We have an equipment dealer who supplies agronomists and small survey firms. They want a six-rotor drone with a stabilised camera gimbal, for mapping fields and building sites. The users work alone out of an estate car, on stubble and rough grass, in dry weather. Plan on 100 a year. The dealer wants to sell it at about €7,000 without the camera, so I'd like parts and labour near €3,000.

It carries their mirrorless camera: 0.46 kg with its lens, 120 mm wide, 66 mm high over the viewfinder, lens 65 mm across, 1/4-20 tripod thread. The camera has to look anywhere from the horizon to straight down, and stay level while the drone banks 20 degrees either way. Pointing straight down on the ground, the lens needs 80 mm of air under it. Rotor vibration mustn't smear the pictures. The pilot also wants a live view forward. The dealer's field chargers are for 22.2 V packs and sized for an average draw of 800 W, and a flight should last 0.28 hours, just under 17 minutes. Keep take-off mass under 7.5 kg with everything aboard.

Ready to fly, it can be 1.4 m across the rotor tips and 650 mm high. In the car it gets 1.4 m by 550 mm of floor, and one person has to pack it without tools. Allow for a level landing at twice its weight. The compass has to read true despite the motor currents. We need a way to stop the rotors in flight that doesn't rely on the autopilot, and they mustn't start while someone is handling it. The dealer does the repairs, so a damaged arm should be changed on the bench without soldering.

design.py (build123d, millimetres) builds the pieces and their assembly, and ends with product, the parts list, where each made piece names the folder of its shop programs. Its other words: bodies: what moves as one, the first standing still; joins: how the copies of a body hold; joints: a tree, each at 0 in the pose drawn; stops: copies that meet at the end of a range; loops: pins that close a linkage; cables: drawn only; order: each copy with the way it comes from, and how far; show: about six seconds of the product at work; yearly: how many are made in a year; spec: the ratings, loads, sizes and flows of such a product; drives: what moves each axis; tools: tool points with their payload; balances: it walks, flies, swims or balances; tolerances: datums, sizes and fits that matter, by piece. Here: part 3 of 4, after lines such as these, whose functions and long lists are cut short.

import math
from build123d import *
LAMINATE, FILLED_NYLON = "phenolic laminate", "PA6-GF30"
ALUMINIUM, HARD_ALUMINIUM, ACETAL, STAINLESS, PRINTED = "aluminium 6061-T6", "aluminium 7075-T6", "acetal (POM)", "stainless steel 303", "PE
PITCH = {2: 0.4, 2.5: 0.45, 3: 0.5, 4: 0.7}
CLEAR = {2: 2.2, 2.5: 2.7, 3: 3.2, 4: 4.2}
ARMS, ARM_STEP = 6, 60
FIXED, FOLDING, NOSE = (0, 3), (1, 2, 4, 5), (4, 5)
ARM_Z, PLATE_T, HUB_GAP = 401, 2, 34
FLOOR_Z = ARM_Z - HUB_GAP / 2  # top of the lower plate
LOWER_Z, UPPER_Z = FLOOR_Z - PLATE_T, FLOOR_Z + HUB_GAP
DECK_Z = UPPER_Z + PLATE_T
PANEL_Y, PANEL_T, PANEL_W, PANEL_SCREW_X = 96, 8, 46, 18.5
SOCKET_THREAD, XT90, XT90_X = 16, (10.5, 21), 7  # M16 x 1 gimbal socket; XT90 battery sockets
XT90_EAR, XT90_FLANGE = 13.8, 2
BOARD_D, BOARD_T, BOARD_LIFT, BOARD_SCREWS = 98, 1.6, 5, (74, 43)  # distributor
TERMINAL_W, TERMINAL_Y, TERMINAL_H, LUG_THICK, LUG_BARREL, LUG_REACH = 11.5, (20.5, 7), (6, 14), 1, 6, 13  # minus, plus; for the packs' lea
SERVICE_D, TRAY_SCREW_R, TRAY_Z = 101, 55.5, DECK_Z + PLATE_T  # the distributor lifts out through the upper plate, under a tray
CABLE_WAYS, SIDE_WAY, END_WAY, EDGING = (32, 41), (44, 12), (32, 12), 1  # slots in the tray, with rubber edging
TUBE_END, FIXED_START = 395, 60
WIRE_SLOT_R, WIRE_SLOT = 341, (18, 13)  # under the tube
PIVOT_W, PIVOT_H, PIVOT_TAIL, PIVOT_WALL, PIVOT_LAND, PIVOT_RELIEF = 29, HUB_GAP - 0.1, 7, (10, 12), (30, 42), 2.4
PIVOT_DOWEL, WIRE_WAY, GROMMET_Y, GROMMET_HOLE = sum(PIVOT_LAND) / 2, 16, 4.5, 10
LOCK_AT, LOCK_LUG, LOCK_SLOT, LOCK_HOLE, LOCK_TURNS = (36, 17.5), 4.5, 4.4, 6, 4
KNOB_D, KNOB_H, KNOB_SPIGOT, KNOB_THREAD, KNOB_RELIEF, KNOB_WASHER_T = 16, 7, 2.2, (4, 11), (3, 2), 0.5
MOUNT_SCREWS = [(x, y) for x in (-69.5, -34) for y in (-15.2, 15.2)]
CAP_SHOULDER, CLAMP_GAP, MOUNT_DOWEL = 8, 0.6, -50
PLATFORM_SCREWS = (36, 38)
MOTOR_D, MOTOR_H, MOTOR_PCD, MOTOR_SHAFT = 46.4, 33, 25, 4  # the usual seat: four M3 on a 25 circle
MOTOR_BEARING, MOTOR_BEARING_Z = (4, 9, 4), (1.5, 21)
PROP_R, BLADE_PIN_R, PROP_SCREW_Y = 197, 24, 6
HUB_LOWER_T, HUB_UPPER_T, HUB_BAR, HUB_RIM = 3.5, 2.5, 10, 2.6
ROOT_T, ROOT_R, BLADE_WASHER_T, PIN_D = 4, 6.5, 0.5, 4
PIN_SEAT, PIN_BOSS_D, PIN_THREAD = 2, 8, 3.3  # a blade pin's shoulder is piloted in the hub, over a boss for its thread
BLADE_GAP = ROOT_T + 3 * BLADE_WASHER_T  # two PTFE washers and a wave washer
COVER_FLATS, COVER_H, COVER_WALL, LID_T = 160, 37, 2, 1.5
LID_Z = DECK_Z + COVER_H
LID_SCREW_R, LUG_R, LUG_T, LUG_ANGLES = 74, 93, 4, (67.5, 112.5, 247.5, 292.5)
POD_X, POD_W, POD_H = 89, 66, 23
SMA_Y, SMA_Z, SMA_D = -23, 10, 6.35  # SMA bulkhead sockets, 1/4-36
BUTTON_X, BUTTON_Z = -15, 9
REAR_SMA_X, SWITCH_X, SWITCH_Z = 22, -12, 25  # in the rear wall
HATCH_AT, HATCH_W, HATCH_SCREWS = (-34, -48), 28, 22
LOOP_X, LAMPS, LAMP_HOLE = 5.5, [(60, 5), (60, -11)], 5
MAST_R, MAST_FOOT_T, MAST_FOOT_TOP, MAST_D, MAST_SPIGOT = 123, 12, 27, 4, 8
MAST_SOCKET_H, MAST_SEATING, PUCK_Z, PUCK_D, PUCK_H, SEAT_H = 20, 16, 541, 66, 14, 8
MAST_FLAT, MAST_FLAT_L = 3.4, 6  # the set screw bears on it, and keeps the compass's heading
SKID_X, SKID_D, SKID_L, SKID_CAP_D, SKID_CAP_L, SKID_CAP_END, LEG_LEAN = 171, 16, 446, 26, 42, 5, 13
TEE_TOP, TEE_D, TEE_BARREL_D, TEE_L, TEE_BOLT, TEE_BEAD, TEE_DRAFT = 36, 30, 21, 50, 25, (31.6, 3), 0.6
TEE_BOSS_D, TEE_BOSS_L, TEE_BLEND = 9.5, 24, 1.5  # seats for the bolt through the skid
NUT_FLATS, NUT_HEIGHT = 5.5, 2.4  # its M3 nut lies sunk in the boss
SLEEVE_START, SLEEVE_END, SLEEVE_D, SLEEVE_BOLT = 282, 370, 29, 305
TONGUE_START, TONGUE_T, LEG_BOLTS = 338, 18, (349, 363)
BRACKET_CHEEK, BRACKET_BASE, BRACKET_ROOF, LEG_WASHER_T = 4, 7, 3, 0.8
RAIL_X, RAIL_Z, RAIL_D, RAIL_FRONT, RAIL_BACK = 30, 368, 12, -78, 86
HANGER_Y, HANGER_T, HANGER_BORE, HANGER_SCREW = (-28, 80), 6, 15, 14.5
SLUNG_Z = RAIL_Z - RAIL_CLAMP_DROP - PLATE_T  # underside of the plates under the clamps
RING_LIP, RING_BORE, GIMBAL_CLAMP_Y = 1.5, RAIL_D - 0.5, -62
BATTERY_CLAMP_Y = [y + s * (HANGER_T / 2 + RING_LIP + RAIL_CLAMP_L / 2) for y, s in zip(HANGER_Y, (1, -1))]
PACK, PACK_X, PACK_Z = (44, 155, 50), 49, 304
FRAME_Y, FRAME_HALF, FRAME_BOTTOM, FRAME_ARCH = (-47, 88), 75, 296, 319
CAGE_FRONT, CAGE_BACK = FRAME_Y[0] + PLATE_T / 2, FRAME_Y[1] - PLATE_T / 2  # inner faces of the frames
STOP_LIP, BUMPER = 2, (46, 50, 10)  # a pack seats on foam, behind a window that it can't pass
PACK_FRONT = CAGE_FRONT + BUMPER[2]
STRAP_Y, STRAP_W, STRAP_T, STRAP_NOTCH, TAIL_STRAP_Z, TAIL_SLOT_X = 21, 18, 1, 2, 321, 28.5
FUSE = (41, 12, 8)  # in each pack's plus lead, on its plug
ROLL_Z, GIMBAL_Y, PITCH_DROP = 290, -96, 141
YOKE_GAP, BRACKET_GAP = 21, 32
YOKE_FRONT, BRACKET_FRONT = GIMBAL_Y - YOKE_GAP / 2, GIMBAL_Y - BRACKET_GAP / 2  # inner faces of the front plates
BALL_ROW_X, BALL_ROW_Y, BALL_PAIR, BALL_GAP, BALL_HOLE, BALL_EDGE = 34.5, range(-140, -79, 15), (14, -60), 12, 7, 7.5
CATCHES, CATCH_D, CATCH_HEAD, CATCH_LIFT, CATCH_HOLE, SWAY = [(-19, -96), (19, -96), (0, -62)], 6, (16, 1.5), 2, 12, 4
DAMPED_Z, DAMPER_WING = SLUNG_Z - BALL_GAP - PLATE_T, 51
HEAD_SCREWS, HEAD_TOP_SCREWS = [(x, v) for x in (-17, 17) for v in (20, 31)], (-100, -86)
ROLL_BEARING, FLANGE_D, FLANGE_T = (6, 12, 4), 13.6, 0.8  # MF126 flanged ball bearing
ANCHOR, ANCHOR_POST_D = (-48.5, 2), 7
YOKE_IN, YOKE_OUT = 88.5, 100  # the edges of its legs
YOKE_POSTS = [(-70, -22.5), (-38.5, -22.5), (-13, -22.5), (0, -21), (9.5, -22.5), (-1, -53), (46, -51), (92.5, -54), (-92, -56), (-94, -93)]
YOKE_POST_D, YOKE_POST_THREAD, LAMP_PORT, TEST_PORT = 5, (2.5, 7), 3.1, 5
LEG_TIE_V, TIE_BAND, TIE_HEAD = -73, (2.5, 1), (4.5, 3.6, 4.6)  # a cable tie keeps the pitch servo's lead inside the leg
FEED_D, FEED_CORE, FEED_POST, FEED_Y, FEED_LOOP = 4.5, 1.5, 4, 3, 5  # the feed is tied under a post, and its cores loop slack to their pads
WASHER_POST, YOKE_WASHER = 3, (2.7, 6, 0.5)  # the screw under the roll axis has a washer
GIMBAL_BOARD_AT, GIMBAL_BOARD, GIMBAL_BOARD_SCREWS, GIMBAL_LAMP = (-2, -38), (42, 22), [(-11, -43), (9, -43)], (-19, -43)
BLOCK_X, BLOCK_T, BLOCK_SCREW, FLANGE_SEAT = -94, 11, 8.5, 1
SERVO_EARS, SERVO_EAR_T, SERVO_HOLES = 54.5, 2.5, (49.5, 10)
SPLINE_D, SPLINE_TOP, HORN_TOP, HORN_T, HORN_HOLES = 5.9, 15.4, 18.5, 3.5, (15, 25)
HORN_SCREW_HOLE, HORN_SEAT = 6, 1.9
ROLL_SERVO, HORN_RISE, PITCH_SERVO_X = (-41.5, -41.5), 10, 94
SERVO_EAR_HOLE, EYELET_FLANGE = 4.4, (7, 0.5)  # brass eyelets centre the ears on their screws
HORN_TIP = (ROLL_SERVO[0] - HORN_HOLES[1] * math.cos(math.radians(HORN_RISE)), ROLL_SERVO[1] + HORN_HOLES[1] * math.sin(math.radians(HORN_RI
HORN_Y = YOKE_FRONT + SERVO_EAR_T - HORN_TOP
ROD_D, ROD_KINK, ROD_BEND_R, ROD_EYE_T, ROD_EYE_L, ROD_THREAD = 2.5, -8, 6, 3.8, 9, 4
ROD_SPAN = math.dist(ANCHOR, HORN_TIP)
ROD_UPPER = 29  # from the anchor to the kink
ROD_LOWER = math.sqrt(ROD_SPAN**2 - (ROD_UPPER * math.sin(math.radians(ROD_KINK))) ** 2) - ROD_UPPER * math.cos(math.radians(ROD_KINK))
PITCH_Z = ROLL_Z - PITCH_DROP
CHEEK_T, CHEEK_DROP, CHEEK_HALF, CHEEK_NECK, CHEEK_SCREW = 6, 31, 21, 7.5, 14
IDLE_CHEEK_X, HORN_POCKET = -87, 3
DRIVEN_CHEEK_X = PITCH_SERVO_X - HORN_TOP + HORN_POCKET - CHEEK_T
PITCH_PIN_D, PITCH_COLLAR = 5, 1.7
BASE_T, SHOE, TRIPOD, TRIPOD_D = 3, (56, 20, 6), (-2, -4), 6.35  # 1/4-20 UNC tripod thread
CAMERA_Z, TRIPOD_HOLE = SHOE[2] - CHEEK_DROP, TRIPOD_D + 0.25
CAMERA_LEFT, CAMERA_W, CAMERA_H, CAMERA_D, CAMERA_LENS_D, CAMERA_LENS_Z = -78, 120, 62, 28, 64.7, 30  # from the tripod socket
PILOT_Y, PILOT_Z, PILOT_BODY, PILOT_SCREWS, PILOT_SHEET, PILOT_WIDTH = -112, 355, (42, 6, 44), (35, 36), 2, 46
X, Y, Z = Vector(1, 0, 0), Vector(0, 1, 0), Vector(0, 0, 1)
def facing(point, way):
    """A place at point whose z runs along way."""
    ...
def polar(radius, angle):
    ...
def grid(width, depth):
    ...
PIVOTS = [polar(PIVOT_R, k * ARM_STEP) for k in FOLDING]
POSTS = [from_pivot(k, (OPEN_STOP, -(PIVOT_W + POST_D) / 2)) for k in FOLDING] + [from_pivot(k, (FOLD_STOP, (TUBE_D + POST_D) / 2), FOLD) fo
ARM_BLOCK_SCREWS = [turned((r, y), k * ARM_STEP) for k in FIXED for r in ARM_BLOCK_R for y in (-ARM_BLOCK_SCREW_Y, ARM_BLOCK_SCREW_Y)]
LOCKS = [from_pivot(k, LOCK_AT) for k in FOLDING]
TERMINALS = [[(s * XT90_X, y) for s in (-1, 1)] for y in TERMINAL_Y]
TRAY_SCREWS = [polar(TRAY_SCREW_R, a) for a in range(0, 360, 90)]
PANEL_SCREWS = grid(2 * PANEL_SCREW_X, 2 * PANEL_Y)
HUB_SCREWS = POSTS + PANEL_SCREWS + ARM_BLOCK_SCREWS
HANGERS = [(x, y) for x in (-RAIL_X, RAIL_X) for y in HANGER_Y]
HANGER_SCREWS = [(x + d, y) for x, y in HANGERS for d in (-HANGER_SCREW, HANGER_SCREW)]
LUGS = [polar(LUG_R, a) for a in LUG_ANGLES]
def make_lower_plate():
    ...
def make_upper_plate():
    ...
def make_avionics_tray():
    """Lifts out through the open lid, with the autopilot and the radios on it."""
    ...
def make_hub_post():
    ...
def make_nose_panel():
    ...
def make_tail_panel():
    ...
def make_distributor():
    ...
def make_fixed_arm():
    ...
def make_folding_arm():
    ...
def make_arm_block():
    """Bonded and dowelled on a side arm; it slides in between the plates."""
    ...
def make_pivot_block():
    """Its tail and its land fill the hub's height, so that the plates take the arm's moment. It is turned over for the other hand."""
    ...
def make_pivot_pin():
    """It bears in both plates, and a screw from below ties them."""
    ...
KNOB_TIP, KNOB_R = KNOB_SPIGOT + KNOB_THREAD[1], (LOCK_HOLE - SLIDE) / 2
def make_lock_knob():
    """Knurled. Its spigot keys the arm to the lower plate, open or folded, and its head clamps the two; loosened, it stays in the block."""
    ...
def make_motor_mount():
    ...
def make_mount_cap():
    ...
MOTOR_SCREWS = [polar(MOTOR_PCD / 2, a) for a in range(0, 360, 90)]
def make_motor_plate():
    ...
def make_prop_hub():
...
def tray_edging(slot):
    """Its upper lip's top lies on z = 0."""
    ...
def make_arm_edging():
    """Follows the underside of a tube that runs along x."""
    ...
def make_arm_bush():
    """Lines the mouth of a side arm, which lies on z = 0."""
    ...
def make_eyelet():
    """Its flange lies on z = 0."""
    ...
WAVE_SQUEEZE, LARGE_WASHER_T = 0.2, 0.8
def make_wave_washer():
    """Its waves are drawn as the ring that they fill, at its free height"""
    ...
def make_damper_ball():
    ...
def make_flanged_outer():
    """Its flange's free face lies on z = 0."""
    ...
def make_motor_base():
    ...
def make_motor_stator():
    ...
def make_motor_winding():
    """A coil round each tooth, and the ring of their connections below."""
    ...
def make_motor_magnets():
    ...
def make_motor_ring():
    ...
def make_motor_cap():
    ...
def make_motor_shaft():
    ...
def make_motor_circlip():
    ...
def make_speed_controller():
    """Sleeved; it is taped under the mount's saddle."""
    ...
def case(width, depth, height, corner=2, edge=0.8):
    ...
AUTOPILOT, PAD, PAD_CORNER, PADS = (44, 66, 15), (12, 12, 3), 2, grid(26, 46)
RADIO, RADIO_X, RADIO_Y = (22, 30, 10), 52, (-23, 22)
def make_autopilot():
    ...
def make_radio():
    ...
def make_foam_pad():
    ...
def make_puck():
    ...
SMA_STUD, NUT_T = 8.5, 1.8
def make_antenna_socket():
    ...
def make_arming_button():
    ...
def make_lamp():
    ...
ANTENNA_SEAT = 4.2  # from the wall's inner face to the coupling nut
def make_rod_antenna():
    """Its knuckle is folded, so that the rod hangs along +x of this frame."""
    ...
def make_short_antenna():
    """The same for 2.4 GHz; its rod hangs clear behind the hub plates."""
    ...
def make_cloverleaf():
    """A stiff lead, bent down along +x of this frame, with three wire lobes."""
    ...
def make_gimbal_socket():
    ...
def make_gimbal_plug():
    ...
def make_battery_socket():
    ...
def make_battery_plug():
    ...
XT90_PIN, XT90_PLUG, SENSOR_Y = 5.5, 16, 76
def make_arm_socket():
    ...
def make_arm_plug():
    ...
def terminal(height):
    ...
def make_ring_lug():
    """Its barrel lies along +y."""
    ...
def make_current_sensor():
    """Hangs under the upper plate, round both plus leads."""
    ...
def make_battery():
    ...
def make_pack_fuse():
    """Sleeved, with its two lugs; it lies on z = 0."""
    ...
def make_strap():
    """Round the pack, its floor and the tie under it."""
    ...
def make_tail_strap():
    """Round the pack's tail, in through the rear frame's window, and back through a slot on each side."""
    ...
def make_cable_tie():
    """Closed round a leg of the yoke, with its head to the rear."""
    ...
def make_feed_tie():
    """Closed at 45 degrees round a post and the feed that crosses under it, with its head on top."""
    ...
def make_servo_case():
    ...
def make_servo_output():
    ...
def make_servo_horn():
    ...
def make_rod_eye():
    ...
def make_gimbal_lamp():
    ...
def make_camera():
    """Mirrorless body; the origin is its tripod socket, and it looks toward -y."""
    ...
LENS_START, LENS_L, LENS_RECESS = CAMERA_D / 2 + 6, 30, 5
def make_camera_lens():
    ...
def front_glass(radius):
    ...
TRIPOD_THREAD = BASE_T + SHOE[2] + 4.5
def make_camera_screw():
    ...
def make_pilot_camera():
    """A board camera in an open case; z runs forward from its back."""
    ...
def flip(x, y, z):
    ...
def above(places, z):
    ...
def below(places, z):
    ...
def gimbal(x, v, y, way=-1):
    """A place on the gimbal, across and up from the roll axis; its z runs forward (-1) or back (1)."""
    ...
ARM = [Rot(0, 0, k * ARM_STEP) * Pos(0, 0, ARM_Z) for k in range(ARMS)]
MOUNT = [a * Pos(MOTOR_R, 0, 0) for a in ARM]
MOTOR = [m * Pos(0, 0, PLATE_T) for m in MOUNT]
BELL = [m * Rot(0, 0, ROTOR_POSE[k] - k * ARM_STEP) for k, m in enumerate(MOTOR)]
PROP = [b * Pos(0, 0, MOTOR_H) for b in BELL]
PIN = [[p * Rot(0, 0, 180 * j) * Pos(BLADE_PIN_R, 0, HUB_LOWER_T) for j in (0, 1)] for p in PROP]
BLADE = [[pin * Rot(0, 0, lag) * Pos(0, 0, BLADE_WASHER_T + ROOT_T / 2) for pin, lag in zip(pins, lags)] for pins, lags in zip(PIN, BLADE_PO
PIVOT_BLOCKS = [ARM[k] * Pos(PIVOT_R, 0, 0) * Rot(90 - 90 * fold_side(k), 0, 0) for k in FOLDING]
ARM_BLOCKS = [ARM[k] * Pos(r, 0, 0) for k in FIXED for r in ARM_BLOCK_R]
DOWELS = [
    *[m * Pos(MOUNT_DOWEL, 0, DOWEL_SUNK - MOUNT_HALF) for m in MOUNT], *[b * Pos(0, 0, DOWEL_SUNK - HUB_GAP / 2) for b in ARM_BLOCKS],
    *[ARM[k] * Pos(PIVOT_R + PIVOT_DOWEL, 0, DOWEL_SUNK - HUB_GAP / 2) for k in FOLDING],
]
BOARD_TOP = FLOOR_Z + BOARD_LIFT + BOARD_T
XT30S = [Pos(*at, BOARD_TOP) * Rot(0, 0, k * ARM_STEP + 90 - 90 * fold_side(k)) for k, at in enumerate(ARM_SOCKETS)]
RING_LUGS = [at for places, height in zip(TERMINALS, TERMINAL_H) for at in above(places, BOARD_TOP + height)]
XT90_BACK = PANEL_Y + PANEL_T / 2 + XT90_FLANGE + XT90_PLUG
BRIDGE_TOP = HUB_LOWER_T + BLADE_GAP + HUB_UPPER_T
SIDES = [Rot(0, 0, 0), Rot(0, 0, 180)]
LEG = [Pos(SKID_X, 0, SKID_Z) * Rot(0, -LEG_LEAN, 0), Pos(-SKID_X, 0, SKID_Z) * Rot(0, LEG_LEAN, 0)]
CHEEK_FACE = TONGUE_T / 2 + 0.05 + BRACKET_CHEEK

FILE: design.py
RAIL_CLAMPS = [(y, s, out) for y, out in [(GIMBAL_CLAMP_Y, 1), *[(y, -1) for y in BATTERY_CLAMP_Y]] for s in (-1, 1)]
SLUNG_SCREWS = [p for y, s, out in RAIL_CLAMPS[::2] for p in clamp_screws(y, out)]
POD = [Plane(origin=(s * (POD_X - COVER_WALL), SMA_Y, DECK_Z + SMA_Z), x_dir=-Z, z_dir=s * X).location for s in (1, -1)]
BUTTON = facing((BUTTON_X, COVER_WALL - COVER_FLATS / 2, DECK_Z + BUTTON_Z), -Y)
REAR_SMA = [Plane(origin=(s * REAR_SMA_X, COVER_FLATS / 2 - COVER_WALL, DECK_Z + SMA_Z), x_dir=-Z, z_dir=Y).location for s in (1, -1)]
SWITCH = facing((SWITCH_X, COVER_FLATS / 2 - COVER_WALL, DECK_Z + SWITCH_Z), Y)
LID_TOP = LID_Z + LID_T
NOSE_SOCKET = Plane(origin=(0, -PANEL_Y - PANEL_T / 2, ARM_Z), x_dir=X, z_dir=-Y).location
TAIL_SOCKETS = [Plane(origin=(s * XT90_X, PANEL_Y + PANEL_T / 2, ARM_Z), x_dir=X, z_dir=Y).location for s in (-1, 1)]
MAST = Pos(MAST_R, 0, ARM_Z)
YOKE_BACK, BRACKET_BACK = YOKE_FRONT + YOKE_GAP, BRACKET_FRONT + BRACKET_GAP
YOKE_SEATS = [gimbal(*p, y, s) for y, s in ((YOKE_FRONT - PLATE_T, -1), (YOKE_BACK + PLATE_T, 1)) for p in YOKE_SCREWS]

ROLL_SERVO_AT = gimbal(*ROLL_SERVO, YOKE_FRONT + SERVO_EAR_T)
PITCH_SERVO_AT = Plane(origin=(PITCH_SERVO_X, GIMBAL_Y, PITCH_Z), x_dir=-Z, z_dir=-X).location
ROD_Y = HORN_Y - PIN_D / 2
ROD_LEAN = math.degrees(math.atan2(ANCHOR[1] - HORN_TIP[1], ANCHOR[0] - HORN_TIP[0]) + math.asin(ROD_LOWER * math.sin(math.radians(ROD_KINK)) / ROD_SPAN)) - 90
ROD = gimbal(*ANCHOR, ROD_Y) * Rot(0, 0, ROD_LEAN) * Pos(0, -ROD_UPPER, 0)
BOARD_STANDOFF = 5
GIMBAL_BOARD_Y = YOKE_FRONT + BOARD_STANDOFF
FEED_X, FEED_V = YOKE_POSTS[FEED_POST][0], YOKE_POSTS[FEED_POST][1] - (YOKE_POST_D + FEED_D) / 2
CRADLE = Pos(0, GIMBAL_Y, PITCH_Z)
CHEEKS = [CRADLE * Plane(origin=(x, 0, 0), x_dir=Y, z_dir=X).location for x in (IDLE_CHEEK_X, DRIVEN_CHEEK_X)]
CAMERA = CRADLE * Pos(*TRIPOD, CAMERA_Z)
LENS = CAMERA * facing((0, -LENS_START, CAMERA_LENS_Z), -Y)
PITCH_BEARING = CRADLE * facing((IDLE_CHEEK_X - PITCH_COLLAR, 0, 0), -X)
FLANGED = [gimbal(0, 0, GIMBAL_Y + s * ROLL_SEAT, s) for s in (-1, 1)] + [PITCH_BEARING]
PILOT = Plane(origin=(0, PILOT_Y, PILOT_Z), x_dir=X, z_dir=-Y).location
SENSOR_AT, SENSOR = (-58, 15.5), (16, 9, 3)
CELL, BUZZER_AT = (18, 30, 6), (20, -63)

if __name__ == "__main__":
    hub_post, mount, mount_cap, prop_hub, prop_bridge = make_hub_post(), make_motor_mount(), make_mount_cap(), make_prop_hub(), make_prop_bridge()
    skid_cap, radio, m3x6, m3x8, m25x6, nut3 = make_skid_cap(), make_radio(), button_screw(3, 6), button_screw(3, 8), button_screw(2.5, 6), lock_nut(3)

    def put(piece, places):
        return [place * piece for place in places]

    assembly = Compound(children=[
        Pos(0, 0, LOWER_Z) * make_lower_plate(),  # Lower plate-1
        Pos(0, 0, UPPER_Z) * make_upper_plate(),  # Upper plate-1
        Pos(0, 0, DECK_Z) * make_avionics_tray(),  # Avionics tray-1
        *put(m3x6, above(TRAY_SCREWS, TRAY_Z)),  # Tray screw
        *put(tray_edging(SIDE_WAY), [Pos(s * CABLE_WAYS[0], 0, TRAY_Z + EDGING) * Rot(0, 0, 90) for s in (-1, 1)]),  # Side way edging
        *put(tray_edging(END_WAY), [Pos(0, s * CABLE_WAYS[1], TRAY_Z + EDGING) for s in (-1, 1)]),  # End way edging
        *put(hub_post, above(POSTS, FLOOR_Z)),  # Hub post
        Pos(0, -PANEL_Y, ARM_Z) * make_nose_panel(),  # Nose panel-1
        Pos(0, PANEL_Y, ARM_Z) * make_tail_panel(),  # Tail panel-1
        *put(m3x8, above(HUB_SCREWS, DECK_Z)),  # Upper hub screw
        *put(m3x8, below(POSTS + PANEL_SCREWS[1::2], LOWER_Z)),  # Lower hub screw
        *put(press_nut(3), above(HANGER_SCREWS, FLOOR_Z) + below(grid(*BOARD_SCREWS), LOWER_Z) + below(LUGS + TRAY_SCREWS, UPPER_Z)),  # Press nut
        *put(ring(CLEAR[3], 6, BOARD_LIFT), above(grid(*BOARD_SCREWS), FLOOR_Z)),  # Distributor standoff
        Pos(0, 0, FLOOR_Z + BOARD_LIFT) * make_distributor(),  # Distributor-1
        *put(button_screw(3, 12), above(grid(*BOARD_SCREWS), BOARD_TOP)),  # Distributor screw
        *put(make_arm_socket(), XT30S),  # Arm socket
        *put(make_arm_plug(), XT30S),  # Arm plug
        *put(terminal(TERMINAL_H[0]), above(TERMINALS[0], BOARD_TOP)),  # Minus terminal
        *put(terminal(TERMINAL_H[1]), above(TERMINALS[1], BOARD_TOP)),  # Plus terminal
        *put(make_ring_lug(), RING_LUGS),  # Ring lug
        *put(button_screw(4, 6), [at * Pos(0, 0, LUG_THICK) for at in RING_LUGS]),  # Terminal screw
        NOSE_SOCKET * make_gimbal_socket(),  # Gimbal socket-1
        NOSE_SOCKET * make_gimbal_plug(),  # Gimbal plug-1
        *put(make_battery_socket(), TAIL_SOCKETS),  # Battery socket
        *put(button_screw(2.5, 8), [at * Pos(0, s * XT90_EAR, XT90_FLANGE) for at in TAIL_SOCKETS for s in (-1, 1)]),  # Socket screw
        *put(make_battery_plug(), TAIL_SOCKETS),  # Battery plug
        Pos(0, SENSOR_Y, UPPER_Z) * make_current_sensor(),  # Current sensor-1
        *put(make_fixed_arm(), [ARM[k] for k in FIXED]),  # Fixed arm
        *put(make_folding_arm(), [ARM[k] for k in FOLDING]),  # Folding arm
        *put(make_arm_block(), ARM_BLOCKS),  # Arm block
        *put(cap_screw(3, 16), below(ARM_BLOCK_SCREWS, LOWER_Z - BRACKET_BASE)),  # Leg bracket screw
        *put(make_arm_bush(), [ARM[k] * facing((FIXED_START, 0, 0), -X) for k in FIXED]),  # Arm bush
        *put(make_pivot_block(), PIVOT_BLOCKS),  # Pivot block
        *put(grommet(7, GROMMET_HOLE, 13, PIVOT_WALL[1] - PIVOT_WALL[0], 1.5), [b * facing((PIVOT_WALL[1], GROMMET_Y, 0), X) for b in PIVOT_BLOCKS]),  # Pivot grommet
        *put(make_pivot_pin(), above(PIVOTS, LOWER_Z)),  # Pivot pin
        *put(ring(CLEAR[3], 9, LARGE_WASHER_T), below(PIVOTS, LOWER_Z)),  # Pivot washer
        *put(m3x8, below(PIVOTS, LOWER_Z - LARGE_WASHER_T)),  # Pivot screw
        *put(make_lock_knob(), above(LOCKS, LOWER_Z - KNOB_WASHER_T)),  # Lock knob
        *put(ring(6.4, 12, KNOB_WASHER_T), below(LOCKS, LOWER_Z)),  # Lock spring washer
        *put(make_dowel(), DOWELS),  # Arm dowel
        *put(make_arm_edging(), [a * Pos(WIRE_SLOT_R, 0, 0) for a in ARM]),  # Arm edging
        *put(mount, MOUNT[:4]),  # Motor mount
        *put(mount, MOUNT[4:]),  # Nose motor mount
        *put(mount_cap, MOUNT[:4]),  # Mount cap
        *put(mount_cap, MOUNT[4:]),  # Nose mount cap
        *put(cap_screw(2.5, 14), [m * p for m in MOUNT for p in above(MOUNT_SCREWS, CAP_SHOULDER)]),  # Mount cap screw
        *put(make_motor_plate(), MOUNT),  # Motor plate
        *put(m25x6, [m * p for m in MOUNT for p in above(grid(*PLATFORM_SCREWS), PLATE_T)]),  # Motor plate screw
        *put(m3x6, [m * p for m in MOUNT for p in below(MOTOR_SCREWS, 0)]),  # Motor screw
        *put(make_speed_controller(), MOUNT),  # Speed controller
        *put(make_motor_base(), MOTOR),  # Motor base
        *put(make_motor_stator(), MOTOR),  # Motor stator
        *put(make_motor_winding(), MOTOR),  # Motor winding
        *put(ring(5.7, *MOTOR_BEARING[1:]), [m * Pos(0, 0, z) for m in MOTOR for z in MOTOR_BEARING_Z]),  # Motor bearing outer
        *put(ring(MOTOR_SHAFT, 5.6, MOTOR_BEARING[2]), [m * Pos(0, 0, z) for m in BELL for z in MOTOR_BEARING_Z]),  # Motor bearing inner
        *put(make_motor_shaft(), BELL),  # Motor shaft
        *put(make_motor_circlip(), BELL),  # Motor circlip
        *put(make_motor_magnets(), BELL),  # Motor magnets
        *put(make_motor_ring(), BELL),  # Motor flux ring
        *put(make_motor_cap(), BELL),  # Motor bell cap
        *put(prop_hub, PROP[::2]),  # Red prop hub
        *put(prop_hub, PROP[1::2]),  # Dark prop hub
        *put(prop_bridge, [p * Pos(0, 0, HUB_LOWER_T + BLADE_GAP) for p in PROP[::2]]),  # Red prop bridge
        *put(prop_bridge, [p * Pos(0, 0, HUB_LOWER_T + BLADE_GAP) for p in PROP[1::2]]),  # Dark prop bridge
        *put(button_screw(3, 16), [p * Pos(0, s * PROP_SCREW_Y, BRIDGE_TOP) for p in PROP for s in (-1, 1)]),  # Prop screw
        *put(make_anticlockwise_blade(), sum(BLADE[::2], [])),  # Anticlockwise blade

        *put(make_clockwise_blade(), sum(BLADE[1::2], [])),  # Clockwise blade
        *put(ring(PIN_D + 0.3, 9, BLADE_WASHER_T), [p * Pos(0, 0, z) for p in sum(PIN, []) for z in (0, BLADE_WASHER_T + ROOT_T)]),  # Blade washer
        *put(make_wave_washer(), [p * Pos(0, 0, BLADE_GAP - BLADE_WASHER_T) for p in sum(PIN, [])]),  # Blade wave washer
        *put(shoulder_screw(PIN_SEAT + BLADE_GAP + HUB_UPPER_T), [p * Pos(0, 0, BLADE_GAP + HUB_UPPER_T) for p in sum(PIN, [])]),  # Blade pin
        Pos(0, 0, DECK_Z) * make_cover(),  # Cover-1
        *put(m3x8, above(LUGS, DECK_Z + LUG_T)),  # Cover screw
        *put(ring(2.5, 3.5, 4, -4), above(LID_SCREWS, LID_Z)),  # Lid insert
        Pos(0, 0, LID_Z) * make_lid(),  # Lid-1
        *put(button_screw(2.5, 5), above(LID_SCREWS, LID_TOP)),  # Lid screw
        Pos(*HATCH_AT, LID_TOP) * make_hatch(),  # Hatch-1
        *put(press_nut(2.5), below(HATCH_HOLES, LID_Z)),  # Hatch nut
        *put(button_screw(2.5, 5), above(HATCH_HOLES, LID_TOP + LID_T)),  # Hatch screw
        *put(grommet(3, LAMP_HOLE, 8, LID_T, 1.5), above([(-LOOP_X, 0), (LOOP_X, 0)], LID_TOP)),  # Lid grommet
        *put(make_lamp(), above(LAMPS, LID_TOP)),  # Status lamp
        *put(make_antenna_socket(), POD + REAR_SMA),  # Antenna socket
        BUTTON * make_arming_button(),  # Arming button-1
        *put(hexagon(8, NUT_T, SMA_D), [p * Pos(0, 0, COVER_WALL) for p in POD + REAR_SMA]),  # Panel nut
        SWITCH * make_arming_button(),  # Terminator switch-1
        *put(hexagon(8, NUT_T, SMA_D), [p * Pos(0, 0, COVER_WALL) for p in (BUTTON, SWITCH)]),  # Button nut
        POD[0] * Pos(0, 0, ANTENNA_SEAT) * make_rod_antenna(),  # Telemetry antenna-1
        POD[1] * Pos(0, 0, ANTENNA_SEAT) * make_cloverleaf(),  # Video antenna-1
        *put(make_short_antenna(), [p * Pos(0, 0, ANTENNA_SEAT) for p in REAR_SMA]),  # Receiver antenna
        *put(make_foam_pad(), above(PADS, TRAY_Z)),  # Foam pad
        Pos(0, 0, TRAY_Z + PAD[2]) * make_autopilot(),  # Autopilot-1
        Pos(RADIO_X, RADIO_Y[0], TRAY_Z) * radio,  # Telemetry radio-1
        Pos(RADIO_X, RADIO_Y[1], TRAY_Z) * radio,  # Control receiver-1
        Pos(-RADIO_X, RADIO_Y[0], TRAY_Z) * SIDES[1] * radio,  # Video transmitter-1
        Pos(-RADIO_X, RADIO_Y[1], TRAY_Z) * SIDES[1] * radio,  # Flight terminator-1
        Pos(-RADIO_X, RADIO_Y[1], TRAY_Z + RADIO[2]) * case(*CELL),  # Terminator cell-1
        Pos(*BUZZER_AT, DECK_Z) * ring(2, 12, 9),  # Buzzer-1
        MAST * make_mast_foot(),  # Mast foot-1
        MAST * facing((0, MAST_EAR + 1, MAST_PINCH_Z), Y) * cap_screw(3, 10),  # Mast pinch screw-1
        MAST * facing((0, MAST_FLAT + 3, MAST_SET_Z), Y) * make_set_screw(),  # Mast set screw-1
        MAST * Pos(0, 0, MAST_FOOT_TOP) * make_mast_socket(),  # Mast socket-1
        Pos(MAST_R, 0, MAST_START) * make_mast(),  # Mast-1
        Pos(MAST_R, 0, PUCK_Z) * make_puck_seat(),  # Puck seat-1
        Pos(MAST_R, 0, PUCK_Z) * make_puck(),  # Satellite receiver-1
        *put(make_leg_bracket(), [s * Pos(0, 0, LOWER_Z) for s in SIDES]),  # Leg bracket
        *put(make_leg_sleeve(), LEG),  # Leg sleeve
        *put(button_screw(4, 35), [leg * facing((0, -CHEEK_FACE - LEG_WASHER_T, z), -Y) for leg in LEG for z in LEG_BOLTS]),  # Leg bolt
        *put(ring(4.3, 9, LEG_WASHER_T), [leg * facing((0, s * CHEEK_FACE, z), s * Y) for leg in LEG for s in (-1, 1) for z in LEG_BOLTS]),  # Leg washer
        *put(lock_nut(4), [leg * facing((0, CHEEK_FACE + LEG_WASHER_T, z), Y) for leg in LEG for z in LEG_BOLTS]),  # Leg nut
        *put(make_leg(), LEG),  # Leg
        *put(make_leg_plug(), [leg * Pos(0, 0, z) for leg in LEG for z in (TEE_BOLT, SLEEVE_BOLT)]),  # Leg plug
        *put(make_tee(), LEG),  # Tee
        *put(button_screw(3, 35), [leg * facing((0, -d / 2, z), -Y) for leg in LEG for d, z in ((TEE_D, TEE_BOLT), (SLEEVE_D, SLEEVE_BOLT))]),  # Cross bolt
        *put(nut3, [leg * facing((0, d / 2, z), Y) for leg in LEG for d, z in ((TEE_D, TEE_BOLT), (SLEEVE_D, SLEEVE_BOLT))]),  # Cross nut
        *put(make_skid(), [leg * Rot(90, 0, 0) for leg in LEG]),  # Skid
        *put(button_screw(3, 25), [leg * facing((-TEE_BOSS_L / 2, 0, 0), -X) for leg in LEG]),  # Skid bolt
        *put(hexagon(NUT_FLATS, NUT_HEIGHT, 3), [leg * Plane.YZ.offset(TEE_BOSS_L / 2 - NUT_HEIGHT).location for leg in LEG]),  # Skid nut
        *put(skid_cap, [leg * facing((0, -SKID_L / 2, 0), -Y) for leg in LEG]),  # Front skid cap
        *put(skid_cap, [leg * facing((0, SKID_L / 2, 0), Y) for leg in LEG]),  # Rear skid cap
        *put(make_rail(), [facing((s * RAIL_X, RAIL_FRONT, RAIL_Z), Y) for s in (-1, 1)]),  # Rail
        *put(make_rail_hanger(), above(HANGERS, RAIL_Z)),  # Rail hanger
        *put(grommet(RING_BORE, HANGER_BORE, HANGER_BORE + 2, HANGER_T, RING_LIP), [facing((x, y + HANGER_T / 2, RAIL_Z), Y) for x, y in HANGERS]),  # Rail ring
        *put(m3x8, below(HANGER_SCREWS, LOWER_Z - HANGER_FOOT)),  # Hanger screw
        *put(make_rail_clamp(), [Pos(s * RAIL_X, y, RAIL_Z) * SIDES[s * out < 0] for y, s, out in RAIL_CLAMPS]),  # Rail clamp
        *put(button_screw(3, 18), below(SLUNG_SCREWS, SLUNG_Z)),  # Rail clamp screw
        Pos(0, 0, SLUNG_Z) * make_battery_deck(),  # Battery deck-1
        Pos(0, FRAME_Y[0], 0) * Rot(90, 0, 0) * make_front_frame(),  # Front battery frame-1
        Pos(0, FRAME_Y[1], 0) * Rot(90, 0, 0) * make_rear_frame(),  # Rear battery frame-1
        Pos(0, 0, KEEL_MIDDLE) * Rot(0, 90, 0) * make_battery_keel(),  # Battery keel-1
        *put(make_battery_floor(), [Pos(s * PACK_X, 0, FLOOR_UNDER) for s in (-1, 1)]),  # Battery floor
        *put(make_cage_tie(), [facing((x, CAGE_FRONT, z), Y) for x, z in TIES]),  # Cage tie
        *put(button_screw(2.5, 8), [facing((x, y + s * PLATE_T / 2, z), s * Y) for y, s in zip(FRAME_Y, (-1, 1)) for x, z in TIES]),  # Cage screw
        *put(make_pack_bumper(), [Plane(origin=(s * PACK_X, CAGE_FRONT, PACK_Z + BUMPER[1] / 2), x_dir=X, z_dir=Y).location for s in (-1, 1)]),  # Pack bumper
        *put(make_battery(), [Pos(s * PACK_X, PACK_FRONT, PACK_Z) for s in (-1, 1)]),  # Battery
        *put(make_pack_fuse(), [Pos(s * XT90_X, XT90_BACK + FUSE[0] / 2, ARM_Z + XT90_PIN - FUSE[2] / 2) * Rot(0, 0, 90) for s in (-1, 1)]),  # Pack fuse
        *put(make_strap(), [Pos(s * PACK_X, STRAP_Y, PACK_Z) for s in (-1, 1)]),  # Battery strap
        *put(make_tail_strap(), [Pos(s * PACK_X, 0, TAIL_STRAP_Z) for s in (-1, 1)]),  # Tail strap
        Pos(0, PILOT_Y, PILOT_Z) * make_pilot_bracket(),  # Pilot camera bracket-1
        *put(button_screw(3, 10), below(PANEL_SCREWS[::2], LOWER_Z - PILOT_SHEET)),  # Pilot bracket screw
        PILOT * make_pilot_camera(),  # Pilot camera-1
        PILOT * Pos(0, 0, PILOT_BODY[1] + 15) * front_glass(7),  # Pilot camera glass-1
        *put(cap_screw(2, 8), [PILOT * p for p in above(grid(*PILOT_SCREWS), PILOT_BODY[1])]),  # Pilot camera screw
        Pos(0, 0, SLUNG_Z) * make_damper_top(),  # Damper top plate-1
        *put(make_damper_ball(), above(BALLS, SLUNG_Z - BALL_GAP / 2)),  # Damper ball
        Pos(0, 0, DAMPED_Z) * make_damper_bottom(),  # Damper bottom plate-1
        *put(make_catch_pin(), above(CATCHES, DAMPED_Z + PLATE_T)),  # Catch pin
        *put(m3x8, below(CATCHES, DAMPED_Z)),  # Catch screw
        gimbal(0, 0, GIMBAL_Y) * make_head_block(),  # Head block-1
        *put(m3x8, above([(0, y) for y in HEAD_TOP_SCREWS], DAMPED_Z + PLATE_T)),  # Head screw
        gimbal(0, 0, BRACKET_FRONT) * make_front_bracket(),  # Front roll bracket-1
        gimbal(0, 0, BRACKET_BACK + PLATE_T) * make_rear_bracket(),  # Rear roll bracket-1
        *put(cap_screw(2.5, 8), [gimbal(*p, y, s) for y, s in ((BRACKET_FRONT - PLATE_T, -1), (BRACKET_BACK + PLATE_T, 1)) for p in HEAD_SCREWS]),  # Bracket screw
        *put(make_flanged_outer(), FLANGED),  # Gimbal bearing outer
        *put(ring(ROLL_BEARING[0], 8, ROLL_BEARING[2]), FLANGED),  # Gimbal bearing inner
        gimbal(0, 0, GIMBAL_Y) * make_roll_shaft(),  # Roll shaft-1
        gimbal(0, 0, YOKE_FRONT) * make_front_yoke(),  # Front yoke plate-1
        gimbal(0, 0, YOKE_BACK + PLATE_T) * make_rear_yoke(),  # Rear yoke plate-1
        *put(make_yoke_post(), [gimbal(*p, YOKE_BACK) for p in YOKE_POSTS]),  # Yoke post
        *put(cap_screw(2.5, 8), [at * Pos(0, 0, YOKE_WASHER[2] * (n == WASHER_POST)) for n, at in enumerate(YOKE_SEATS)]),  # Yoke screw
        YOKE_SEATS[WASHER_POST] * ring(*YOKE_WASHER),  # Yoke washer-1
        Pos((YOKE_IN + YOKE_OUT) / 2, GIMBAL_Y, ROLL_Z + LEG_TIE_V) * make_cable_tie(),  # Cable tie-1
        Pos(FEED_X, GIMBAL_Y + FEED_Y, ROLL_Z + FEED_V + YOKE_POST_D / 2) * Rot(90, 45, 0) * make_feed_tie(),  # Feed tie-1
        *put(make_servo_case(), [ROLL_SERVO_AT, PITCH_SERVO_AT]),  # Servo case
        *put(make_servo_output(), [ROLL_SERVO_AT, PITCH_SERVO_AT]),  # Servo output
        *put(make_servo_horn(), [ROLL_SERVO_AT * Rot(0, 0, 180 - HORN_RISE), PITCH_SERVO_AT]),  # Servo horn
        *put(m3x6, [at * Pos(0, 0, HORN_TOP - HORN_SEAT) for at in (ROLL_SERVO_AT, PITCH_SERVO_AT)]),  # Spline screw
        *put(button_screw(3, 10), [gimbal(*p, YOKE_FRONT - PLATE_T) for p in ROLL_EARS]),  # Roll servo screw
        *put(nut3, [gimbal(*p, YOKE_FRONT + SERVO_EAR_T + EYELET_FLANGE[1], 1) * Rot(0, 0, 30) for p in ROLL_EARS]),  # Roll servo nut
        *put(make_servo_post(), [gimbal(PITCH_SERVO_X, v, GIMBAL_Y) * Rot(turn, 0, 0) for v, turn in zip(PITCH_EARS, (180, 0))]),  # Servo post
        *put(m3x8, [PITCH_SERVO_AT * p for p in above(SERVO_EAR_HOLES, SERVO_EAR_T + EYELET_FLANGE[1])]),  # Pitch servo screw
        *put(make_eyelet(), [ROLL_SERVO_AT * p for p in below(SERVO_EAR_HOLES, 0)] + [PITCH_SERVO_AT * p for p in above(SERVO_EAR_HOLES, SERVO_EAR_T)]),  # Servo eyelet
        gimbal(*ANCHOR, BRACKET_FRONT - PLATE_T) * make_anchor_post(),  # Anchor post-1
        gimbal(*ANCHOR, BRACKET_FRONT, 1) * m3x6,  # Anchor screw-1
        ROD * make_pushrod(),  # Pushrod-1
        *put(make_rod_eye(), [ROD * Pos(0, ROD_UPPER, 0) * Rot(0, 0, -90), ROD * Pos(*polar(ROD_LOWER, 270 - ROD_KINK), 0) * Rot(0, 0, 90 - ROD_KINK)]),  # Rod eye
        *put(shoulder_screw(PIN_D), [gimbal(*p, HORN_Y - PIN_D) for p in (ANCHOR, HORN_TIP)]),  # Rod pin
        *put(hexagon(4, BOARD_STANDOFF, 2), [gimbal(*p, YOKE_FRONT, 1) for p in GIMBAL_BOARD_SCREWS]),  # Gimbal board standoff
        gimbal(*GIMBAL_BOARD_AT, GIMBAL_BOARD_Y, 1) * make_gimbal_board(),  # Gimbal board-1
        *put(cap_screw(2, 4), [gimbal(*p, y, s) for y, s in ((YOKE_FRONT - PLATE_T, -1), (GIMBAL_BOARD_Y + BOARD_T, 1)) for p in GIMBAL_BOARD_SCREWS]),  # Gimbal board screw
        gimbal(*GIMBAL_LAMP, YOKE_FRONT) * make_gimbal_lamp(),  # Gimbal lamp-1
        gimbal(BLOCK_X, -PITCH_DROP, GIMBAL_Y) * make_bearing_block(),  # Bearing block-1
        CRADLE * facing((IDLE_CHEEK_X, 0, 0), -X) * make_pitch_pin(),  # Pitch pin-1
        CHEEKS[0] * make_idle_cheek(),  # Idle cheek-1
        CHEEKS[1] * make_driven_cheek(),  # Driven cheek-1
        *put(m3x6, [CHEEKS[1] * flip(0, -r, 0) for r in HORN_HOLES]),  # Horn screw
        CRADLE * Pos(0, 0, -CHEEK_DROP) * make_cradle_base(),  # Cradle base-1
        *put(button_screw(2.5, 8), [CRADLE * p for p in below(BASE_SCREWS, -CHEEK_DROP - BASE_T)]),  # Cradle screw
        CRADLE * Pos(*SENSOR_AT, -CHEEK_DROP) * case(*SENSOR, 1, 0.4),  # Inertial sensor-1
        CRADLE * Pos(*TRIPOD, -CHEEK_DROP) * make_camera_shoe(),  # Camera shoe-1
        CAMERA * make_camera(),  # Camera-1
        LENS * make_camera_lens(),  # Camera lens-1
        LENS * Pos(0, 0, LENS_L - LENS_RECESS - 1) * front_glass(11),  # Camera glass-1
        CRADLE * flip(*TRIPOD, -CHEEK_DROP - BASE_T) * make_camera_screw(),  # Camera screw-1
    ])


# ---------------------------------------------------------------- product

def made(folder, material, finish, **more):
    return {"folder": folder, "material": material, "finish": finish, **more}


def bought(name, material, finish, grams, **more):
    return {"bought": name, "material": material, "finish": finish, "grams": grams, **more}


def standard(name, finish="stainless steel"):
    return {"bought": name, "finish": finish}


def thread(male, size, start, end, pitch=None):
    return {"male": male, "d": size, "pitch": pitch or PITCH[size], "from": list(start), "to": list(end)}


def inch_thread(male, start, end):
    return [thread(male, SMA_D, (0, 0, start), (0, 0, end), 0.706)]


def copies(name, *numbers):
    return [f"{name}-{n}" for n in numbers]


def every(name, count, start=0):
    return copies(name, *range(start + 1, start + count + 1))


def share(name, k, count=1):
    """The k-th set of count copies."""
    return every(name, count, k * count)


def point(place, at=(0, 0, 0)):
    return [round(v, 3) for v in (place * Pos(*at)).position]


def way(place, along):
    return [round(v, 4) for v in (place * Pos(*along)).position - place.position]


CARBON, BLACK, ORANGE, RED, BRIGHT, DARK_STEEL = "#1f1f21 plastic", "black anodised", "#d9500f anodised", "#a3122f anodised", "aluminium", "blackened steel"
MOTOR_UNIT = "brushless outrunner motor 4114, 320 KV, 22.2 V, 22 A, shaft 4"
SERVO_UNIT = "hobby servo standard 60 g, digital, 180 deg, 2 N m, 0.16 s/60 deg, 6 V"
CAMERA_UNIT = "mirrorless camera, 24 Mpx, with 16-50 mm lens and its own battery"
PILOT_UNIT = "board camera 42 x 44, 5 V 0.6 W"
FLANGED_UNIT = "flanged ball bearing MF126, 6 x 12 x 4"

PIECES = {
    "Lower plate": made("lower_plate", LAMINATE, CARBON),
    "Upper plate": made("upper_plate", LAMINATE, CARBON),
    "Avionics tray": made("avionics_tray", LAMINATE, CARBON),
    "Hub post": made("hub_post", ALUMINIUM, BLACK),
    "Nose panel": made("nose_panel", ACETAL, "black plastic"),
    "Tail panel": made("tail_panel", ACETAL, "black plastic"),
    "Distributor": made("distributor", "FR4", "black"),
    "Fixed arm": made("fixed_arm", LAMINATE, CARBON),
    "Folding arm": made("folding_arm", LAMINATE, CARBON),
    "Arm block": made("arm_block", ALUMINIUM, BLACK),
    "Pivot block": made("pivot_block", ALUMINIUM, BLACK, threads=[thread(False, KNOB_THREAD[0], (*LOCK_AT, s * PIVOT_H / 2), (*LOCK_AT, s * (PIVOT_H / 2 - KNOB_THREAD[1] - 2))) for s in (-1, 1)]),
    "Pivot pin": made("pivot_pin", STAINLESS, "stainless steel"),
    "Lock knob": made("lock_knob", STAINLESS, "stainless steel", threads=[thread(True, KNOB_THREAD[0], (0, 0, KNOB_SPIGOT + KNOB_RELIEF[1]), (0, 0, KNOB_TIP))]),
    "Motor mount": made("motor_mount", ALUMINIUM, BLACK),
    "Nose motor mount": made("motor_mount", ALUMINIUM, ORANGE),
    "Mount cap": made("mount_cap", ALUMINIUM, BLACK),
    "Nose mount cap": made("mount_cap", ALUMINIUM, ORANGE),
    "Motor plate": made("motor_plate", LAMINATE, CARBON),
    "Red prop hub": made("prop_hub", HARD_ALUMINIUM, RED),
    "Dark prop hub": made("prop_hub", HARD_ALUMINIUM, BLACK),
    "Red prop bridge": made("prop_bridge", HARD_ALUMINIUM, RED),
    "Dark prop bridge": made("prop_bridge", HARD_ALUMINIUM, BLACK),
    "Anticlockwise blade": made("anticlockwise_blade", FILLED_NYLON, "#3c3c3e plastic"),
    "Clockwise blade": made("clockwise_blade", FILLED_NYLON, "#3c3c3e plastic"),
    "Cover": made("cover", PRINTED, "#1a1b1f plastic"),
    "Lid": made("lid", LAMINATE, "#55565c plastic"),
    "Hatch": made("hatch", LAMINATE, CARBON),
    "Foam pad": made("foam_pad", "foam", "grey foam"),
    "Mast foot": made("mast_foot", ALUMINIUM, BLACK),
    "Mast socket": made("mast_socket", ALUMINIUM, BLACK),
    "Mast": made("mast", HARD_ALUMINIUM, BLACK),
    "Puck seat": made("puck_seat", ALUMINIUM, BLACK),
    "Leg bracket": made("leg_bracket", ALUMINIUM, BLACK),
    "Leg sleeve": made("leg_sleeve", ALUMINIUM, BLACK),
    "Leg": made("leg", LAMINATE, CARBON),
    "Leg plug": made("leg_plug", LAMINATE, CARBON),
    "Tee": made("tee", FILLED_NYLON, "black plastic"),
    "Skid": made("skid", LAMINATE, CARBON),
    "Front skid cap": made("skid_cap", "rubber EPDM", "#d8201a rubber"),
    "Rear skid cap": made("skid_cap", "rubber EPDM", "black rubber"),
    "Rail": made("rail", LAMINATE, CARBON),
    "Rail hanger": made("rail_hanger", ALUMINIUM, BLACK),
    "Rail clamp": made("rail_clamp", ALUMINIUM, BLACK),
    "Battery deck": made("battery_deck", LAMINATE, CARBON),
    "Front battery frame": made("front_frame", LAMINATE, CARBON),
    "Rear battery frame": made("rear_frame", LAMINATE, CARBON),
    "Battery keel": made("battery_keel", LAMINATE, CARBON),
    "Battery floor": made("battery_floor", LAMINATE, CARBON),
    "Cage tie": made("cage_tie", ALUMINIUM, BLACK),
    "Pack bumper": made("pack_bumper", "foam", "#d9d296 foam"),
    "Pilot camera bracket": made("pilot_bracket", "aluminium 5052-H32", BLACK),
    "Damper top plate": made("damper_top", LAMINATE, CARBON),
    "Damper bottom plate": made("damper_bottom", LAMINATE, CARBON),
    "Catch pin": made("catch_pin", ALUMINIUM, BLACK),
    "Head block": made("head_block", ALUMINIUM, BLACK),
    "Front roll bracket": made("front_bracket", HARD_ALUMINIUM, BLACK),
    "Rear roll bracket": made("rear_bracket", LAMINATE, CARBON),
    "Roll shaft": made("roll_shaft", HARD_ALUMINIUM, BRIGHT),
    "Front yoke plate": made("front_yoke", LAMINATE, CARBON),
    "Rear yoke plate": made("rear_yoke", LAMINATE, CARBON),
    "Yoke post": made("yoke_post", ALUMINIUM, BRIGHT),
    "Servo post": made("servo_post", ALUMINIUM, BLACK),
    "Anchor post": made("anchor_post", ALUMINIUM, BLACK),
    "Pushrod": made("pushrod", "stainless steel 304", "stainless steel"),
    "Gimbal board": made("gimbal_board", "FR4", "green"),
    "Bearing block": made("bearing_block", ALUMINIUM, BRIGHT),
    "Pitch pin": made("pitch_pin", STAINLESS, "stainless steel"),
    "Idle cheek": made("idle_cheek", ALUMINIUM, BRIGHT),
    "Driven cheek": made("driven_cheek", ALUMINIUM, BRIGHT),
    "Cradle base": made("cradle_base", LAMINATE, CARBON),
    "Camera shoe": made("camera_shoe", ACETAL, "black plastic"),
    "Motor base": bought(MOTOR_UNIT, "aluminium 7075", BRIGHT, 19, threads=[thread(False, 3, (x, y, 0), (x, y, 4)) for x, y in MOTOR_SCREWS]),
    "Motor stator": bought(MOTOR_UNIT, "silicon steel", "grey steel", 42),
    "Motor winding": bought(MOTOR_UNIT, "copper", "copper", 32),
    "Motor bearing outer": bought(MOTOR_UNIT, "bearing steel", "steel", 0.7),
    "Motor bearing inner": bought(MOTOR_UNIT, "bearing steel", "steel", 0.3),
    "Motor shaft": bought(MOTOR_UNIT, "stainless steel", "stainless steel", 3.6),
    "Motor circlip": bought(MOTOR_UNIT, "spring steel", DARK_STEEL, 0.05),
    "Motor magnets": bought(MOTOR_UNIT, "neodymium", "nickel", 15),
    "Motor flux ring": bought(MOTOR_UNIT, "steel", "black paint", 20),
    "Motor bell cap": bought(MOTOR_UNIT, "aluminium 7075", BRIGHT, 9, threads=[thread(False, 3, (0, y, MOTOR_H), (0, y, MOTOR_H - 5.5)) for y in (-PROP_SCREW_Y, PROP_SCREW_Y)]),
    "Speed controller": bought("brushless speed controller 40 A, 6S, opto, sleeved", "circuit board", "black rubber", 30),
    "Servo case": bought(SERVO_UNIT, "pa6, glass-filled", "#26272e plastic", 56),
    "Servo output": bought(SERVO_UNIT, "brass", "brass", 2, threads=[thread(False, 3, (0, 0, SPLINE_TOP), (0, 0, SPLINE_TOP - 6))]),
    "Servo horn": bought("aluminium horn for a 25-tooth spline, two M3 holes", "aluminium", BLACK, 2, threads=[thread(False, 3, (r, 0, HORN_TOP), (r, 0, HORN_TOP - HORN_T)) for r in HORN_HOLES]),
    "Gimbal bearing outer": bought(FLANGED_UNIT, "bearing steel", "steel", 1.3),
    "Gimbal bearing inner": bought(FLANGED_UNIT, "bearing steel", "steel", 0.6),
    "Rod eye": bought("rod eye M2.5, bore 4", "brass", "nickel", 1, threads=[thread(False, ROD_D, (ROD_EYE_L, 0, 0), (ROD_EYE_L - ROD_THREAD - 1, 0, 0))]),
    "Damper ball": bought("gimbal damper ball 13 x 12, 300 g", "silicone", "black rubber", 1),
    "Rail ring": bought("rubber rail ring 12 x 15 x 6", "rubber", "black rubber", 1),
    "Lid grommet": bought("rubber grommet for a 5 mm hole, 5 x 3, 1.5 mm panel", "rubber", "black rubber", 0.2),
    "Pivot grommet": bought("rubber grommet for a 10 mm hole, 10 x 7, 2 mm panel", "rubber", "black rubber", 0.4),
    "Arm bush": bought("open rubber bush for a 23 mm bore", "rubber", "black rubber", 0.8),
    "Servo eyelet": bought("flanged servo eyelet for M3", "brass", "brass", 0.25),
    "Side way edging": bought("rubber edging for a 2 mm panel, 98 long", "rubber", "black rubber", 0.7),
    "End way edging": bought("rubber edging for a 2 mm panel, 74 long", "rubber", "black rubber", 0.5),
    "Arm edging": bought("rubber edging for a 1 mm panel, 48 long", "rubber", "black rubber", 0.3),
    "Camera": bought(CAMERA_UNIT, "magnesium and plastic", "#17171a plastic", 344, threads=[thread(False, TRIPOD_D, (0, 0, 0), (0, 0, 5.5), 1.27)]),
    "Camera lens": bought(CAMERA_UNIT, "aluminium and glass", "#101012 plastic", 110),
    "Camera glass": bought(CAMERA_UNIT, "glass", "#1b2530 plastic", 6),
    "Camera screw": bought("camera screw 1/4-20, socket button head", "stainless steel", "stainless steel", 5, threads=[thread(True, TRIPOD_D, (0, 0, 0), (0, 0, -TRIPOD_THREAD), 1.27)]),
    "Pilot camera": bought(PILOT_UNIT, "plastic and circuit board", "#1c1d22 plastic", 24),
    "Pilot camera glass": bought(PILOT_UNIT, "glass", "#1b2530 plastic", 1),
    "Inertial sensor": bought("inertial sensor module, 6 axes, 3.3 V", "circuit board", "black plastic", 1),
    "Gimbal lamp": bought("LED 3 mm red, 2 V 5 mA", "epoxy", "#ff3a1a plastic", 0.2),
    "Battery": bought("lithium polymer pack 6S 22.2 V 6000 mAh 25C, with balance lead and thermistor", "lithium polymer", "#d9d296 plastic", 820),
    "Pack fuse": bought("MIDI fuse 80 A, 32 V, with lugs, sleeved", "copper and nylon", "black rubber", 12),
    "Battery strap": bought("hook-and-loop strap 18 x 250", "fabric", "black fabric", 4, flexible=True),
    "Tail strap": bought("hook-and-loop strap 18 x 200", "fabric", "black fabric", 3, flexible=True),
    "Battery socket": bought("XT90 panel socket, 90 A", "nylon and brass", "yellow plastic", 7),
    "Battery plug": bought("XT90 anti-spark plug, 90 A", "nylon and brass", "yellow plastic", 8),
    "Arm socket": bought("XT30 upright board socket, 30 A", "nylon and brass", "yellow plastic", 1),
    "Arm plug": bought("XT30 plug, 30 A", "nylon and brass", "yellow plastic", 1),
    **{
        f"{pole} terminal": bought(f"solder-in terminal block M4, 85 A, {height} high", "brass", "nickel", grams, threads=[thread(False, 4, (0, 0, height), (0, 0, height - TERMINAL_H[0]))])
        for pole, height, grams in zip(("Minus", "Plus"), TERMINAL_H, (6, 15))
    },
    "Ring lug": bought("crimp ring lug for 10 AWG, 4.3 hole", "copper", "nickel", 1.5),
    "Current sensor": bought("Hall current sensor, 150 A, 5 V 0.05 W", "plastic and circuit board", "black plastic", 8),
    "Gimbal socket": bought("push-pull panel socket M16, 6 pins, 5 A", "plastic and brass", "#e8e8ec plastic", 7, threads=[thread(True, SOCKET_THREAD, (0, 0, 0), (0, 0, -13), 1)]),
    "Gimbal plug": bought("push-pull plug with boot, 6 pins, 5 A", "plastic and brass", "#e8e8ec plastic", 12),
    "Autopilot": bought("autopilot with gyros, accelerometers and barometer, 5 V 1.5 W", "plastic and circuit board", "#33353a plastic", 38),
    "Telemetry radio": bought("telemetry radio 868 MHz, 5 V 0.5 W", "circuit board", "#2a4d9b plastic", 12),
    "Control receiver": bought("control receiver 2.4 GHz, 5 V 0.3 W", "circuit board", "black plastic", 10),
    "Video transmitter": bought("video transmitter 5.8 GHz, 5 V 1.5 W", "circuit board", BRIGHT, 12),
    "Flight terminator": bought("flight termination receiver, throttle signals cut until released by radio, with cell check and charger, 3.7 V 0.2 W", "circuit board", "red plastic", 12),
    "Terminator cell": bought("lithium polymer pouch cell 601830, 3.7 V, 280 mAh, with protection board", "lithium polymer", BRIGHT, 6),
    "Buzzer": bought("buzzer 12 mm, 5 V", "plastic", "black plastic", 2),
    "Status lamp": bought("LED 3 mm in a 5 mm holder, 5 V", "plastic", "black plastic", 0.5),
    "Arming button": bought("panel push button 1/4-36, 1 A", "plastic and brass", "black plastic", 3, threads=inch_thread(True, 0, 6)),

    "Terminator switch": bought("latching panel push switch 1/4-36, 1 A", "plastic and brass", "black plastic", 3, threads=inch_thread(True, 0, 6)),
    "Antenna socket": bought("SMA bulkhead socket with pigtail", "brass", "gold", 2, threads=inch_thread(True, 0, SMA_STUD)),
    "Panel nut": bought("panel nut 1/4-36", "brass", "gold", 0.4, threads=inch_thread(False, 0, NUT_T)),
    "Button nut": bought("blackened panel nut 1/4-36", "brass", DARK_STEEL, 0.4, threads=inch_thread(False, 0, NUT_T)),
    "Telemetry antenna": bought("rod antenna 868 MHz with knuckle, SMA", "plastic and brass", "black plastic", 22, threads=inch_thread(False, 0, SMA_STUD - ANTENNA_SEAT)),
    "Video antenna": bought("cloverleaf antenna 5.8 GHz, SMA", "copper and plastic", "#cf2a24 plastic", 9, threads=inch_thread(False, 0, SMA_STUD - ANTENNA_SEAT)),
    "Receiver antenna": bought("rod antenna 2.4 GHz with knuckle, SMA", "plastic and brass", "black plastic", 10, threads=inch_thread(False, 0, SMA_STUD - ANTENNA_SEAT)),
    "Satellite receiver": bought("satellite receiver with compass, 5 V 0.3 W", "plastic and circuit board", "black plastic", 32),
    "Blade pin": bought("low-head shoulder screw 4 x 10, M3", "stainless steel", "stainless steel", 1.5, threads=[thread(True, 3, (0, 0, -10), (0, 0, -10 - PIN_THREAD))]),
    "Rod pin": bought("low-head shoulder screw 4 x 4, M3", "stainless steel", "stainless steel", 1, threads=[thread(True, 3, (0, 0, -4), (0, 0, -4 - PIN_THREAD))]),
    "Blade washer": bought("ptfe washer M4, 4.3 x 9 x 0.5", "PTFE", "white plastic", 0.05),
    "Yoke washer": bought("plastic washer M2.5, 2.7 x 6 x 0.5, nylon", "nylon", "#a3301f plastic", 0.01),
    **{name: bought("cable tie 2.5 x 100, nylon, 80 N", "nylon", "black plastic", 0.3, flexible=True) for name in ("Cable tie", "Feed tie")},
    "Pivot washer": bought("large or penny washer ISO7093 M3, 9 x 0.8, zinc steel", "mild steel", "zinc steel", 0.35),
    "Distributor standoff": bought("aluminium round spacer M3 x 5, plain, outside 6", "aluminium", BRIGHT, 0.3),
    "Gimbal board standoff": bought("brass board pillar, 5 long, tapped M2 through", "brass", "brass", 0.4, threads=[thread(False, 2, (0, 0, 0), (0, 0, BOARD_STANDOFF))]),
    "Press nut": standard("CLINCH M3"),  # in laminate these and the hatch's are broaching nuts of the same sizes
    "Lid insert": standard("INSERT M2.5x4", "brass"),
    "Upper hub screw": standard("ISO7380 M3x8", DARK_STEEL),
    "Lower hub screw": standard("ISO7380 M3x8", DARK_STEEL),
    "Distributor screw": standard("ISO7380 M3x12"),
    "Terminal screw": standard("ISO7380 M4x6"),
    "Tray screw": standard("ISO7380 M3x6"),
    "Leg bracket screw": standard("ISO4762 M3x16", DARK_STEEL),
    "Pivot screw": standard("ISO7380 M3x8", DARK_STEEL),
    "Lock spring washer": standard("DIN137 M6"),
    "Arm dowel": standard("ISO2338 3x6"),
    "Mount cap screw": standard("ISO4762 M2.5x14", DARK_STEEL),
    "Motor plate screw": standard("ISO7380 M2.5x6"),
    "Motor screw": standard("ISO7380 M3x6"),
    "Prop screw": standard("ISO7380 M3x16"),
    "Cover screw": standard("ISO7380 M3x8"),
    "Lid screw": standard("ISO7380 M2.5x5", DARK_STEEL),
    "Hatch nut": standard("CLINCH M2.5"),
    "Hatch screw": standard("ISO7380 M2.5x5", DARK_STEEL),
    "Socket screw": standard("ISO7380 M2.5x8"),
    "Blade wave washer": bought("light wave spring washer 4.3 x 9 x 0.15, free height 0.7, 20 N at 0.5", "stainless spring steel", "stainless steel", 0.06, flexible=True),
    "Mast pinch screw": standard("ISO4762 M3x10", DARK_STEEL),
    "Mast set screw": standard("ISO4026 M3x3", DARK_STEEL),
    "Leg bolt": standard("ISO7380 M4x35", DARK_STEEL),
    "Leg washer": standard("ISO7089 M4", "brass"),
    "Leg nut": standard("ISO10511 M4", DARK_STEEL),
    "Cross bolt": standard("ISO7380 M3x35", DARK_STEEL),
    "Cross nut": standard("ISO10511 M3", DARK_STEEL),
    "Skid bolt": standard("ISO7380 M3x25", DARK_STEEL),
    "Skid nut": standard("ISO4032 M3", DARK_STEEL),
    "Hanger screw": standard("ISO7380 M3x8", DARK_STEEL),
    "Rail clamp screw": standard("ISO7380 M3x18", DARK_STEEL),
    "Cage screw": standard("ISO7380 M2.5x8", DARK_STEEL),
    "Catch screw": standard("ISO7380 M3x8"),
    "Pilot bracket screw": standard("ISO7380 M3x10"),
    "Pilot camera screw": standard("ISO4762 M2x8"),
    "Head screw": standard("ISO7380 M3x8"),
    "Bracket screw": standard("ISO4762 M2.5x8"),
    "Yoke screw": standard("ISO4762 M2.5x8"),
    "Roll servo screw": standard("ISO7380 M3x10"),
    "Roll servo nut": standard("ISO10511 M3"),
    "Pitch servo screw": standard("ISO7380 M3x8"),
    "Anchor screw": standard("ISO7380 M3x6"),
    "Gimbal board screw": standard("ISO4762 M2x4"),
    "Spline screw": standard("ISO7380 M3x6"),
    "Horn screw": standard("ISO7380 M3x6"),
    "Cradle screw": standard("ISO7380 M2.5x8"),
}

PROP_NAMES = [("Red", "Anticlockwise"), ("Dark", "Clockwise")]


def mount_names(k):
    return (f"Nose motor mount-{k - 3}", f"Nose mount cap-{k - 3}") if k in NOSE else (f"Motor mount-{k + 1}", f"Mount cap-{k + 1}")


def arm_name(k):
    return f"Fixed arm-{FIXED.index(k) + 1}" if k in FIXED else f"Folding arm-{FOLDING.index(k) + 1}"


def arm_blocks(k):
    return share("Arm block", FIXED.index(k), 2) if k in FIXED else [f"Pivot block-{FOLDING.index(k) + 1}"]


def arm_dowels(k):
    """That of the motor mount, then those of the blocks."""
    before = 2 * FIXED.index(k) if k in FIXED else len(ARM_BLOCKS) + FOLDING.index(k)
    return [f"Arm dowel-{k + 1}", *every("Arm dowel", len(arm_blocks(k)), ARMS + before)]


def arm_body(k):
    return "frame" if k in FIXED else f"arm {k + 1}"


def stator_copies(k):
    return [f"{name}-{k + 1}" for name in ("Motor base", "Motor stator", "Motor winding")] + share("Motor bearing outer", k, 2)


def bell_copies(k):
    return [f"{name}-{k + 1}" for name in ("Motor bell cap", "Motor flux ring", "Motor magnets", "Motor shaft", "Motor circlip")] + share("Motor bearing inner", k, 2)


def prop_names(k):
    colour = PROP_NAMES[k % 2][0]
    return f"{colour} prop hub-{k // 2 + 1}", f"{colour} prop bridge-{k // 2 + 1}"


def blade_names(k):
    return share(f"{PROP_NAMES[k % 2][1]} blade", k // 2, 2)


def blade_joint(k, j):
    return f"blade {k + 1}{'ab'[j]}"


BODIES = {"frame": ["Lower plate-1"]}
